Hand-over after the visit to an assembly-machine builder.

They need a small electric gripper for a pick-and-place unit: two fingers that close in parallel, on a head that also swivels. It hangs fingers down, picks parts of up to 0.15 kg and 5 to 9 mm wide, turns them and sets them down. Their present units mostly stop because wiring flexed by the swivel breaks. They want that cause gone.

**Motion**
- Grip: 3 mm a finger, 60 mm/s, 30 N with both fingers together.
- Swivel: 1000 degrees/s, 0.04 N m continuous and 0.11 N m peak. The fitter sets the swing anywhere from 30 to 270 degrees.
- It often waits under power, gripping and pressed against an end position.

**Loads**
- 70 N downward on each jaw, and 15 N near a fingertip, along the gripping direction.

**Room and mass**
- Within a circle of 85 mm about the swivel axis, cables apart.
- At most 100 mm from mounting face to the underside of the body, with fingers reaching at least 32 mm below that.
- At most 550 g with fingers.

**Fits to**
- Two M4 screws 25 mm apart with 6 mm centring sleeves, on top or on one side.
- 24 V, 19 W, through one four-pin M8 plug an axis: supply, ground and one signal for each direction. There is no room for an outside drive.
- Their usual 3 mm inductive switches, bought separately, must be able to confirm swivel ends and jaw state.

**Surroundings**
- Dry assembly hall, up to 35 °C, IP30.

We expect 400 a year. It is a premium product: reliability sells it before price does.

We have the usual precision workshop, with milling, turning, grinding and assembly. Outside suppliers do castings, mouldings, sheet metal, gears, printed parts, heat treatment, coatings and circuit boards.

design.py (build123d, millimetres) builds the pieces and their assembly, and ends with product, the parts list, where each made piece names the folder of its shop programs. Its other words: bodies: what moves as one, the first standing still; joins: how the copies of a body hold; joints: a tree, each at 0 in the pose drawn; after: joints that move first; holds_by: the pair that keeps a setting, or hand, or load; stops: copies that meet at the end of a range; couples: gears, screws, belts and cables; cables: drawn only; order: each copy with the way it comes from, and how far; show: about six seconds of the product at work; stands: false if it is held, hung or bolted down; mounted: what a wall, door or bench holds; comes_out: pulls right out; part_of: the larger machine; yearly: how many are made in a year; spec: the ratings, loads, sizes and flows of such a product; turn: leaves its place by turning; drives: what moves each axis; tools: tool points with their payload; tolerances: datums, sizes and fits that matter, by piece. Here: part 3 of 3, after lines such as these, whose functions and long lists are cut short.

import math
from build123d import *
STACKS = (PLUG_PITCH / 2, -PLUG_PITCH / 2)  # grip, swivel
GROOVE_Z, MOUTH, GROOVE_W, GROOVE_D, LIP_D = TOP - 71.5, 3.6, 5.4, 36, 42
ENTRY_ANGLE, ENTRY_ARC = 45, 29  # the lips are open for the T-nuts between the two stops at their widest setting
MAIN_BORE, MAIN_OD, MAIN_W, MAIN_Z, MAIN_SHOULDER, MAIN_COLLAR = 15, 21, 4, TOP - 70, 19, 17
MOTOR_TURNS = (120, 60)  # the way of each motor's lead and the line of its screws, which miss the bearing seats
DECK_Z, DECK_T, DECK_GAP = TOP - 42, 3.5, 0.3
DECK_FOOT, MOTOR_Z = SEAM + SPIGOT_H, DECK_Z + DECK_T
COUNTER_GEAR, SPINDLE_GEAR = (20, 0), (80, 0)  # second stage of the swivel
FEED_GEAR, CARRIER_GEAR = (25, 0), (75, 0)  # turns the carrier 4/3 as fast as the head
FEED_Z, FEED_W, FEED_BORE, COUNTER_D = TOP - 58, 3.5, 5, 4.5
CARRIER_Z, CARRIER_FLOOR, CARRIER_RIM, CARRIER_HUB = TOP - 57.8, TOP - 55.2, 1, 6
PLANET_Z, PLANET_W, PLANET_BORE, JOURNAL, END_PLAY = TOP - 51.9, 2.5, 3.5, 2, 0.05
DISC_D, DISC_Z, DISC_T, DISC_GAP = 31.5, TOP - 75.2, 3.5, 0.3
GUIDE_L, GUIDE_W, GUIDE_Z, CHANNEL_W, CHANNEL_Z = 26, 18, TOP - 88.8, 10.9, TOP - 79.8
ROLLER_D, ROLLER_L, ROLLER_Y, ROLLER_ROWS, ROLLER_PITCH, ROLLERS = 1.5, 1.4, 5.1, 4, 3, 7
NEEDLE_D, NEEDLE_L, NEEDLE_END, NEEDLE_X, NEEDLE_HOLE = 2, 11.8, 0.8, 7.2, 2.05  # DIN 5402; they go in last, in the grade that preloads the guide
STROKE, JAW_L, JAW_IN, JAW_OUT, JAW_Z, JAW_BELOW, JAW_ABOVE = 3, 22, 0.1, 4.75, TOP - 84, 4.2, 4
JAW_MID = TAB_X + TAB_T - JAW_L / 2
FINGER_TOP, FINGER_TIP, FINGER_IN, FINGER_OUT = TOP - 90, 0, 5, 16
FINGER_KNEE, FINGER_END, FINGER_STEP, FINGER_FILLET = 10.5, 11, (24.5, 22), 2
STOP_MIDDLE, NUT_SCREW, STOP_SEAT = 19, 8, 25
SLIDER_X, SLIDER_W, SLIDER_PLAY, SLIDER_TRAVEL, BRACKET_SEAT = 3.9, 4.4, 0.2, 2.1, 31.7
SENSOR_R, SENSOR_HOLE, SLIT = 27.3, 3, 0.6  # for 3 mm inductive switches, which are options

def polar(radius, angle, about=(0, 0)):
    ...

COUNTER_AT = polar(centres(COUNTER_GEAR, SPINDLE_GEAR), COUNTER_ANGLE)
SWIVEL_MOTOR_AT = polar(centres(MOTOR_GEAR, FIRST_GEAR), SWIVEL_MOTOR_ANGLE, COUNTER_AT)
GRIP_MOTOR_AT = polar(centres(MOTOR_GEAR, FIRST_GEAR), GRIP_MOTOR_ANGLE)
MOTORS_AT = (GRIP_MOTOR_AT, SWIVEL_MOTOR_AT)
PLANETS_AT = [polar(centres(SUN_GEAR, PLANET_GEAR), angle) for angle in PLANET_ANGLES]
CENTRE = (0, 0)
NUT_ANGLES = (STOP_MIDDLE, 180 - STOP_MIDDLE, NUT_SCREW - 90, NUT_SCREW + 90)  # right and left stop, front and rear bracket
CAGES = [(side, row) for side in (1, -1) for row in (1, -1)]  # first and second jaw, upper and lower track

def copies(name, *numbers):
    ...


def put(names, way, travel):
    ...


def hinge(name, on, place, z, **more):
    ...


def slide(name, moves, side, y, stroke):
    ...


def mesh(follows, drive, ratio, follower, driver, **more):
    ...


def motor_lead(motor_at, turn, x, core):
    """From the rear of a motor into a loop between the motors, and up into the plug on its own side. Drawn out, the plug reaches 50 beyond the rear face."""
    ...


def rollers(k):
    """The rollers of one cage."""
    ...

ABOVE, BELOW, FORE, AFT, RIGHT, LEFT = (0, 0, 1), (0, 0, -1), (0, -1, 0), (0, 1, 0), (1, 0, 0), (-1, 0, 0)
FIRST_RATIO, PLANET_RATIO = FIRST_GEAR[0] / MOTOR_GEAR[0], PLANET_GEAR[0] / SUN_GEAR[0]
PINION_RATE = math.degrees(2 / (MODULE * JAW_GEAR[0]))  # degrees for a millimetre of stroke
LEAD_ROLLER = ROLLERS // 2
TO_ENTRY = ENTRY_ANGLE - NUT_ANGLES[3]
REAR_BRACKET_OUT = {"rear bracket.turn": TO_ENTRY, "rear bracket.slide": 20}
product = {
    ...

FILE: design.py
    "bodies": {
        "frame": ["Collar-1", "Housing-1"],
        "head": ["Spindle-1", "Grease screw-1", "Spindle wheel-1", "Inner shim-1", "Wheel dowel-1", "Guide-1", "Pointer-1", "Pointer screw-1", *copies("Bush", 1, 2), *copies("Main bearing inner ring", 1, 2), *copies("Wheel screw", 1, 2, 3, 4),
                 *copies("Guide dowel", 1, 2), *copies("Guide screw", 1, 2, 3, 4), *copies("Pointer dowel", 1, 2)],
        **{f"jaw {k}": [f"{name}-{k}" for name in ("Jaw", "Rack", "Lug", "Sleeve", "Short sleeve", "Finger", "Finger screw")] + copies("End screw", 2 * k - 1, 2 * k) for k in (1, 2)},
        **{f"roller cage {k}": [f"Roller cage-{k}", *rollers(k)[:LEAD_ROLLER], *rollers(k)[LEAD_ROLLER + 1:]] for k in (1, 2, 3, 4)},
        **{f"roller {k}": [rollers(k)[LEAD_ROLLER]] for k in (1, 2, 3, 4)},
        **{f"needle {k}": [f"Needle-{k}"] for k in (1, 2)},
        "pinion": ["Pinion shaft-1", "Output sun-1", "Pilot bush-1"],
        "carrier": ["Carrier wheel-1", "Planet cage-1", *copies("Cage screw", 1, 2, 3)],
        **{f"planet {k}": [f"Planet pinion-{k}", f"Planet wheel-{k}"] for k in (1, 2, 3)},
        **{f"planet axle {k}": [f"Planet axle-{k}"] for k in (1, 2, 3)},
        "sun": ["Sun shaft-1", "First wheel-1", "Small bearing inner ring-3"],
        "countershaft": ["Countershaft-1", "Carrier pinion-1", "First wheel-2", *copies("Small bearing inner ring", 1, 2)],
        "grip rotor": ["Motor rotor-1", "Motor pinion-1"], "swivel rotor": ["Motor rotor-2", "Motor pinion-2"],
        **{f"{side.lower()} stop": [f"{side} stop-1", f"T-nut-{k}", f"Stop pin-{k}", f"Buffer-{k}", f"Buffer screw-{k}", *copies("Stop screw", 2 * k - 1, 2 * k)] for k, side in ((1, "Right"), (2, "Left"))},
        **{f"{side} bracket": [f"Sensor bracket-{k}", f"T-nut-{k + 2}", f"Bracket screw-{k}", *copies("Clamp screw", 2 * k - 1, 2 * k)] for k, side in ((1, "front"), (2, "rear"))},
        **{f"slider {k}": [f"Slider-{k}"] for k in (1, 2, 3, 4)},
    },
    # Pressed wheels have 0.02 between a ground seat and a reamed bore, and bushes go in on a sizing mandrel. All screws in head, gears and stops are set with threadlocker.
    "joins": [
        ["Badge-1", "Housing-1", "glue"], ["Output sun-1", "Pinion shaft-1", "press"], ["First wheel-1", "Sun shaft-1", "press"], ["First wheel-2", "Countershaft-1", "press"],
        ["Carrier pinion-1", "Countershaft-1", "press"], ["Wheel dowel-1", "Spindle-1", "press"], ["Pilot bush-1", "Pinion shaft-1", "press"], ["Small bearing outer ring-1", "Collar-1", "press"],
        *[[f"Planet wheel-{k}", f"Planet pinion-{k}", "glue"] for k in (1, 2, 3)],
        *[[f"Label-{k}", "Rear panel-1", "glue"] for k in (1, 2)],
        ["Small bearing inner ring-2", "Countershaft-1", "press"], ["Small bearing inner ring-3", "Sun shaft-1", "press"],
        *[[f"Light pipe-{k}", "Rear panel-1", "press"] for k in (1, 2, 3, 4)],
        *[[f"{a}-{k}", f"{b}-{k}", how] for k in (1, 2) for a, b, how in (
            ("Motor pinion", "Motor rotor", "glue"), ("Rack", "Jaw", "glue"), ("M8 plug", "Control board", "solder"), ("Board header", "Control board", "solder"),
            ("Board header", "Power board", "solder"), ("Motor socket", "Power board", "solder"), ("Lead plug", "Motor socket", "press"))],
        *[[f"{a}-{k}", b, "press"] for k in (1, 2) for a, b in (
            ("Bush", "Spindle-1"), ("Guide dowel", "Spindle-1"), ("Pointer dowel", "Spindle-1"), ("Plate dowel", "Collar-1"), ("Switch cap", "Rear panel-1"))],
    ],
    # The stops are drawn set for 180 degrees, and give 30 to 270; all over their ranges both screws of a stop (0.68 N m) pull under the groove's lips. The brackets take 0.1 N m.
    # The rear bracket is clamped from -30 on; for swings over 240 it is slid on to the entry and drawn out with its nut. Under 45 the front one is unscrewed from its nut, which stays between the stops.
    # The two lugs drawn serve swings of 135 to 215; for the others an optional second pair goes under the screws at the jaws' other ends.
    "joints": [
        {**hinge("swivel", "frame", CENTRE, MAIN_Z + MAIN_W, range=[-180, 90], after={**REAR_BRACKET_OUT, "left stop": -90}), "moves": "head"},
        slide("grip", "jaw 1", 1, ROLLER_Y, STROKE), slide("second jaw", "jaw 2", -1, ROLLER_Y, STROKE),
        *[slide(f"roller cage {k}", f"roller cage {k}", side, ROLLER_Y, STROKE / 2) for k, (side, _) in enumerate(CAGES, 1)],
        *[hinge(f"roller {k}", f"roller cage {k}", (side * JAW_MID / 2, side * ROLLER_Y), JAW_Z + row * ROLLER_ROWS / 2, axis=[0, side * row * math.sqrt(0.5), -math.sqrt(0.5)]) for k, (side, row) in enumerate(CAGES, 1)],
        *[hinge(f"needle {k}", "head", (side * NEEDLE_X, 0), (CHANNEL_Z + DISC_Z) / 2) for k, side in ((1, 1), (2, -1))],
        hinge("pinion", "head", CENTRE, MAIN_Z), hinge("carrier", "frame", CENTRE, CARRIER_Z), hinge("sun", "frame", CENTRE, DECK_Z), hinge("countershaft", "frame", COUNTER_AT, FEED_Z),
        *[hinge(name, on, place, PLANET_Z) for k, place in enumerate(PLANETS_AT, 1) for name, on in ((f"planet axle {k}", "carrier"), (f"planet {k}", f"planet axle {k}"))],
        hinge("grip rotor", "frame", GRIP_MOTOR_AT, MOTOR_Z), hinge("swivel rotor", "frame", SWIVEL_MOTOR_AT, MOTOR_Z),
        hinge("right stop", "frame", CENTRE, GROOVE_Z, range=[-75, 0], after={"front bracket": -10}, holds_by=["T-nut-1", "Collar-1"]),
        hinge("left stop", "frame", CENTRE, GROOVE_Z, range=[-90, 75], after={**REAR_BRACKET_OUT, "front bracket": 10}, holds_by=["T-nut-2", "Collar-1"]),
        hinge("front bracket", "frame", CENTRE, GROOVE_Z, range=[-60, 60], holds_by=["T-nut-3", "Collar-1"]),
        {"name": "rear bracket", "type": "turn-slide", "on": "frame", "moves": "rear bracket", "at": [0, 0, GROOVE_Z], "axis": [*polar(1, ENTRY_ANGLE), 0], "about": [0, 0, 1], "comes_out": True,
         "range": {"turn": [TO_ENTRY, 95], "slide": [0, 20]}, "after": {"left stop": 65, "right stop": -25, "rear bracket.turn": TO_ENTRY}, "holds_by": ["T-nut-4", "Collar-1"]},
        *[{"name": f"slider {k}", "type": "slide", "on": f"{name} bracket", "moves": f"slider {k}", "at": [side * way * SLIDER_X, side * SENSOR_R, GROOVE_Z], "axis": [0, side, 0], "range": [0, SLIDER_TRAVEL],
           "holds_by": [f"Sensor bracket-{(k + 1) // 2}", f"Slider-{k}"]} for k, name, side, way in ((1, "front", -1, 1), (2, "front", -1, -1), (3, "rear", 1, 1), (4, "rear", 1, -1))],
    ],
    # Pinion = sun / 4 + carrier x 3 / 4, and the carrier turns 4 / 3 as fast as the head: a swivel leaves the jaws where they are.
    "couples": [
        mesh("countershaft", "swivel", -SPINDLE_GEAR[0] / COUNTER_GEAR[0], "Countershaft-1", "Spindle wheel-1"),
        mesh("swivel rotor", "countershaft", -FIRST_RATIO, "Motor pinion-2", "First wheel-2"),
        mesh("carrier", "countershaft", -FEED_GEAR[0] / CARRIER_GEAR[0], "Carrier wheel-1", "Carrier pinion-1"),
        mesh("pinion", "grip", PINION_RATE, "Pinion shaft-1", "Rack-1"),
        mesh("second jaw", "pinion", 1 / PINION_RATE, "Rack-2", "Pinion shaft-1"),
        *[mesh(f"planet axle {k}", "swivel", PLANET_RATIO / 3, f"Planet pinion-{k}", "Output sun-1", planet=True) for k in (1, 2, 3)],
        *[mesh(f"planet {k}", "pinion", -PLANET_RATIO, f"Planet pinion-{k}", "Output sun-1", planet=True) for k in (1, 2, 3)],
        mesh("sun", "planet 1", -PLANET_RATIO, "Sun shaft-1", "Planet wheel-1", planet=True),
        mesh("grip rotor", "sun", -FIRST_RATIO, "Motor pinion-1", "First wheel-1"),
        *[mesh(f"{name} {k}", jaw, ratio, rollers(k)[LEAD_ROLLER], f"Jaw-{(k + 1) // 2}", friction=True, planet=True)
          for k, jaw in enumerate(("grip", "grip", "second jaw", "second jaw"), 1) for name, ratio in (("roller cage", 0.5), ("roller", math.degrees(1 / ROLLER_D)))],
    ],
    "stops": [
        {"joint": "swivel", "at": 90, "between": ["Pointer-1", "Stop pin-1"]}, {"joint": "swivel", "at": -180, "between": ["Pointer-1", "Stop pin-2"]},
        {"joint": "right stop", "at": 0, "between": ["Stop screw-1", "Scale ring-1"]}, {"joint": "left stop", "at": -90, "between": ["Stop screw-4", "Scale ring-1"]},
        *[{"joint": joint, "at": end, "between": [jaw, "Needle-1"]} for joint, jaw in (("grip", "Jaw-1"), ("second jaw", "Jaw-2")) for end in (0, STROKE)],
        *[{"joint": f"slider {k}", "at": end, "between": [f"Slider-{k}", on]} for k in (1, 2, 3, 4) for end, on in ((0, f"Clamp screw-{k}"), (SLIDER_TRAVEL, f"Sensor bracket-{(k + 1) // 2}"))],
    ],
    # Both axes gear 16 : 1. At 85% the motor's rated 4 mNm give 0.054 N m, or 36 N on both jaws; either speed needs under 6200 rpm.
    # The controller limits the current to the ratings below; the swivel's peak takes 0.81 A, and a winding at 125 C still draws 0.89.
    # It finds the stops and the part on a slow first stroke, and from then on brakes by the Hall count, to meet them at 20 mm/s and 500 degrees a second.
    # Through the shaft's waists the jaws then strike with 130 N together, and with 320 N if a part comes early; racks, pinion and both suns are hardened for that.
    # The planets' flanks, of 42CrMo4 as sold at 30 HRC, then take 650 and 1020 MPa, and bear 770 for life and 1200 now and then.
    "drives": [
        {"joint": "swivel", "by": ["Motor-2", "Motor rotor-2"], "rated": 0.04, "peak": 0.11, "speed": 1000, "brake": False},
        {"joint": "grip", "by": ["Motor-1", "Motor rotor-1"], "rated": 30, "peak": 60, "speed": 60, "brake": False},  # both jaws together
    ],
    "tools": [{"on": "Guide-1", "at": [0, 0, FINGER_KNEE], "payload_kg": 0.15}],
    # Supply: 24 V, 0.8 A rated and 1.2 A at most, from outside through the two M8 plugs, one for each axis; the stop button cuts it there.
    # 24 V rail: M8 plug, reverse diode on the control board, header, three-phase bridge (2.5 A) on the power board; 0.4 A in the motor, 0.81 A peak.
    # 5 V rail: regulator on the control board, 25 mA, for the controller, the two lights and the Hall sensors.
    # Each motor: three phase wires and a six-core ribbon for its Hall sensors and thermistor, to the keyed socket on its power board. There is no brake and no fan.
    # Holding both ratings gives 5.4 W and windings 50 K over the room; at 125 C the thermistor shuts its bridge off through a comparator, whatever the controller does.
    # The housing is earthed through its bare mounting threads and sleeve seats, and no conductor crosses the swivel.
    "cables": [motor_lead(*way, core) for way in zip(MOTORS_AT, MOTOR_TURNS, STACKS) for core in range(4)],
    # All teeth, the planets' bores and axles, thrust faces, rollers and needles get a film of NSF H1 grease, NLGI 2, as they go in and once the bonds have cured.
    "order": [
        {"put": ["Collar-1"]}, put("Outer shim-1", BELOW, 15),
        *[put([f"Main bearing outer ring-{k}", f"Main bearing inner ring-{k}"], BELOW, 15) for k in (2, 1)],
        put("Scale ring-1", BELOW, 10), put(copies("Ring screw", 1, 2, 3, 4), ABOVE, 30),
        put(["Small bearing outer ring-1", "Small bearing inner ring-1"], ABOVE, 25), put(copies("Plate dowel", 1, 2), ABOVE, 10),

        {"group": "head", "steps": [
            {"put": ["Spindle-1"]}, put("Bush-1", BELOW, 10), put("Bush-2", ABOVE, 10), put("Wheel dowel-1", ABOVE, 10), put(copies("Guide dowel", 1, 2) + copies("Pointer dowel", 1, 2), BELOW, 10),
            put("Grease screw-1", BELOW, 10),
            {"group": "gripper", "steps": [
                {"put": ["Guide-1"]},
                *[step for k, side in ((1, 1), (2, -1)) for step in (
                    {"group": f"jaw {k}", "steps": [{"put": [f"Jaw-{k}"]}, put(f"Rack-{k}", (0, -side, 0), 10)]}, put(f"@jaw {k}", (side, 0, 0), 30),
                    *[put([f"Roller cage-{n}", *rollers(n)], RIGHT, 30) for n in (2 * k - 1, 2 * k)])],
                put(copies("Needle", 1, 2), ABOVE, 15),
                put(copies("Lug", 1, 2), LEFT, 15), put(copies("Short sleeve", 1, 2), LEFT, 25), put(copies("End screw", 2, 4), LEFT, 30),
                put(copies("Sleeve", 1, 2), RIGHT, 10), put(copies("End screw", 1, 3), RIGHT, 15)]},
            put("@gripper", BELOW, 10), put(copies("Guide screw", 1, 2, 3, 4), ABOVE, 20), put("Pointer-1", BELOW, 25), put("Pointer screw-1", BELOW, 25)]},
        put("@head", BELOW, 25), put("Inner shim-1", ABOVE, 20), put("Spindle wheel-1", ABOVE, 20), put(copies("Wheel screw", 1, 2, 3, 4), ABOVE, 25),
        {"group": "coupling", "steps": [
            {"put": ["Pinion shaft-1"]}, put("Output sun-1", BELOW, 40), put("Pilot bush-1", ABOVE, 10), put("Carrier wheel-1", BELOW, 40), put(copies("Planet axle", 1, 2, 3), ABOVE, 15),
            *[step for k in (1, 2, 3) for step in ({"group": f"planet {k}", "steps": [{"put": [f"Planet pinion-{k}"]}, put(f"Planet wheel-{k}", ABOVE, 10)]}, put(f"@planet {k}", ABOVE, 15))],
            put("Planet cage-1", ABOVE, 15), put(copies("Cage screw", 1, 2, 3), BELOW, 40)]},
        put("@coupling", ABOVE, 50),
        {"group": "sun", "steps": [{"put": ["Sun shaft-1"]}, put("First wheel-1", ABOVE, 15), put(["Small bearing outer ring-3", "Small bearing inner ring-3"], ABOVE, 10)]}, put("@sun", ABOVE, 20),
        {"group": "countershaft", "steps": [
            {"put": ["Countershaft-1"]}, put("Carrier pinion-1", ABOVE, 25), put("First wheel-2", ABOVE, 10), put(["Small bearing outer ring-2", "Small bearing inner ring-2"], ABOVE, 10)]},
        put("@countershaft", ABOVE, 30),
        {"group": "motors", "steps": [
            {"put": ["Motor plate-1"]},
            *[step for k in (1, 2) for step in ({"group": f"motor {k}", "steps": [{"put": [f"Motor-{k}", f"Motor rotor-{k}"]}, put(f"Motor pinion-{k}", BELOW, 10)]}, put(f"@motor {k}", ABOVE, 15))],
            put(copies("Motor screw", 1, 2, 3, 4), BELOW, 15)]},
        # Nothing is pressed here: the plate sinks over the bearings by its own weight while head and jaws are rocked, until both pinions drop into mesh.
        put("@motors", ABOVE, 15), put(copies("Plate screw", 1, 2, 3), ABOVE, 40),
        put("Housing-1", ABOVE, 40), put(copies("Housing screw", 1, 2, 3, 4), BELOW, 55),
        {"group": "electronics", "steps": [
            {"put": ["Rear panel-1"]}, put(copies("Label", 1, 2), AFT, 10), put(copies("Light pipe", 1, 2, 3, 4), FORE, 10),
            *[step for k in (1, 2) for step in ({"group": f"boards {k}", "steps": [
                {"put": [f"Control board-{k}"]}, put(f"M8 plug-{k}", AFT, 10), put(f"Board header-{k}", FORE, 10), put(copies("Board spacer", 2 * k - 1, 2 * k), FORE, 10),
                put(f"Power board-{k}", FORE, 10), put(f"Motor socket-{k}", FORE, 10)]}, put(f"@boards {k}", FORE, 20))],
            put(copies("Board screw", 1, 2, 3, 4), FORE, 15), put(copies("Plug nut", 1, 2), AFT, 15),
            # The panel is now held 40 behind the housing, and the leads, which leave the motors toward the window, are drawn out to it.
            *[{"put": [f"Lead plug-{k}"], "path": [[0, 0, -3.4], [0, -10, 0]]} for k in (1, 2)]]},
        put("@electronics", AFT, 40), put(copies("Panel screw", 1, 2, 3), AFT, 15), put(copies("Switch cap", 1, 2), AFT, 15),
        *[{**put(f"T-nut-{k}", (*polar(1, ENTRY_ANGLE), 0), 20), "turn": {"at": [0, 0, GROOVE_Z], "axis": [0, 0, 1], "angle": ENTRY_ANGLE - NUT_ANGLES[k - 1]}} for k in (3, 2, 4, 1)],
        *[step for k, side in ((1, "Right"), (2, "Left")) for step in (
            {"group": f"stop {k}", "steps": [{"put": [f"{side} stop-1"]}, *[put(f"{name}-{k}", AFT, 20) for name in ("Stop pin", "Buffer", "Buffer screw")]]},
            put(f"@stop {k}", (*polar(1, NUT_ANGLES[k - 1]), 0), 20),
            *[put(f"Stop screw-{2 * k - 1 + n}", (*polar(1, NUT_ANGLES[k - 1] + way * NUT_SCREW), 0), 20) for n, way in enumerate((1, -1))])],
        *[step for k, side in ((1, -1), (2, 1)) for step in (
            {"group": f"bracket {k}", "steps": [{"put": [f"Sensor bracket-{k}"]}, put(copies("Slider", 2 * k - 1, 2 * k), (0, -side, 0), 20),
                                                put(f"Clamp screw-{2 * k - 1}", (side, 0, 0), 20), put(f"Clamp screw-{2 * k}", (-side, 0, 0), 20)]},
            put(f"@bracket {k}", (0, side, 0), 20), put(f"Bracket screw-{k}", (0, side, 0), 20))],
        put("Finger-1", RIGHT, 20), put("Finger screw-1", RIGHT, 20), put("Finger-2", LEFT, 20), put("Finger screw-2", LEFT, 20), put("Badge-1", FORE, 15),
    ],
    "show": [{"move": {"swivel": -88}, "seconds": 1}, {"move": {"grip": STROKE}, "seconds": 0.6}, {"move": {"swivel": 88}, "seconds": 1.8},
             {"move": {"grip": 0}, "seconds": 0.6}, {"move": {"swivel": 0}, "seconds": 1}, {"move": {"grip": STROKE}, "seconds": 0.5}, {"move": {"grip": 0}, "seconds": 0.5}],
    # 450 g, and 25 g of fingers with their screws
    "spec": {"grams": 475, "volts": 24, "watts": 19, "ip": 30,
             "loads": [{"on": "Jaw-1", "newtons": 70, "way": [0, 0, -1]}, {"on": "Finger-1", "newtons": 15, "way": [1, 0, 0], "at": [FINGER_IN, 0, FINGER_KNEE / 2]}, {"joint": "swivel", "newton_metres": 0.11}],
             "work": [{"drive": "grip rotor", "by": "motor", "out": "grip", "travel": STROKE, "newtons": 30, "rated": 4}]},
}
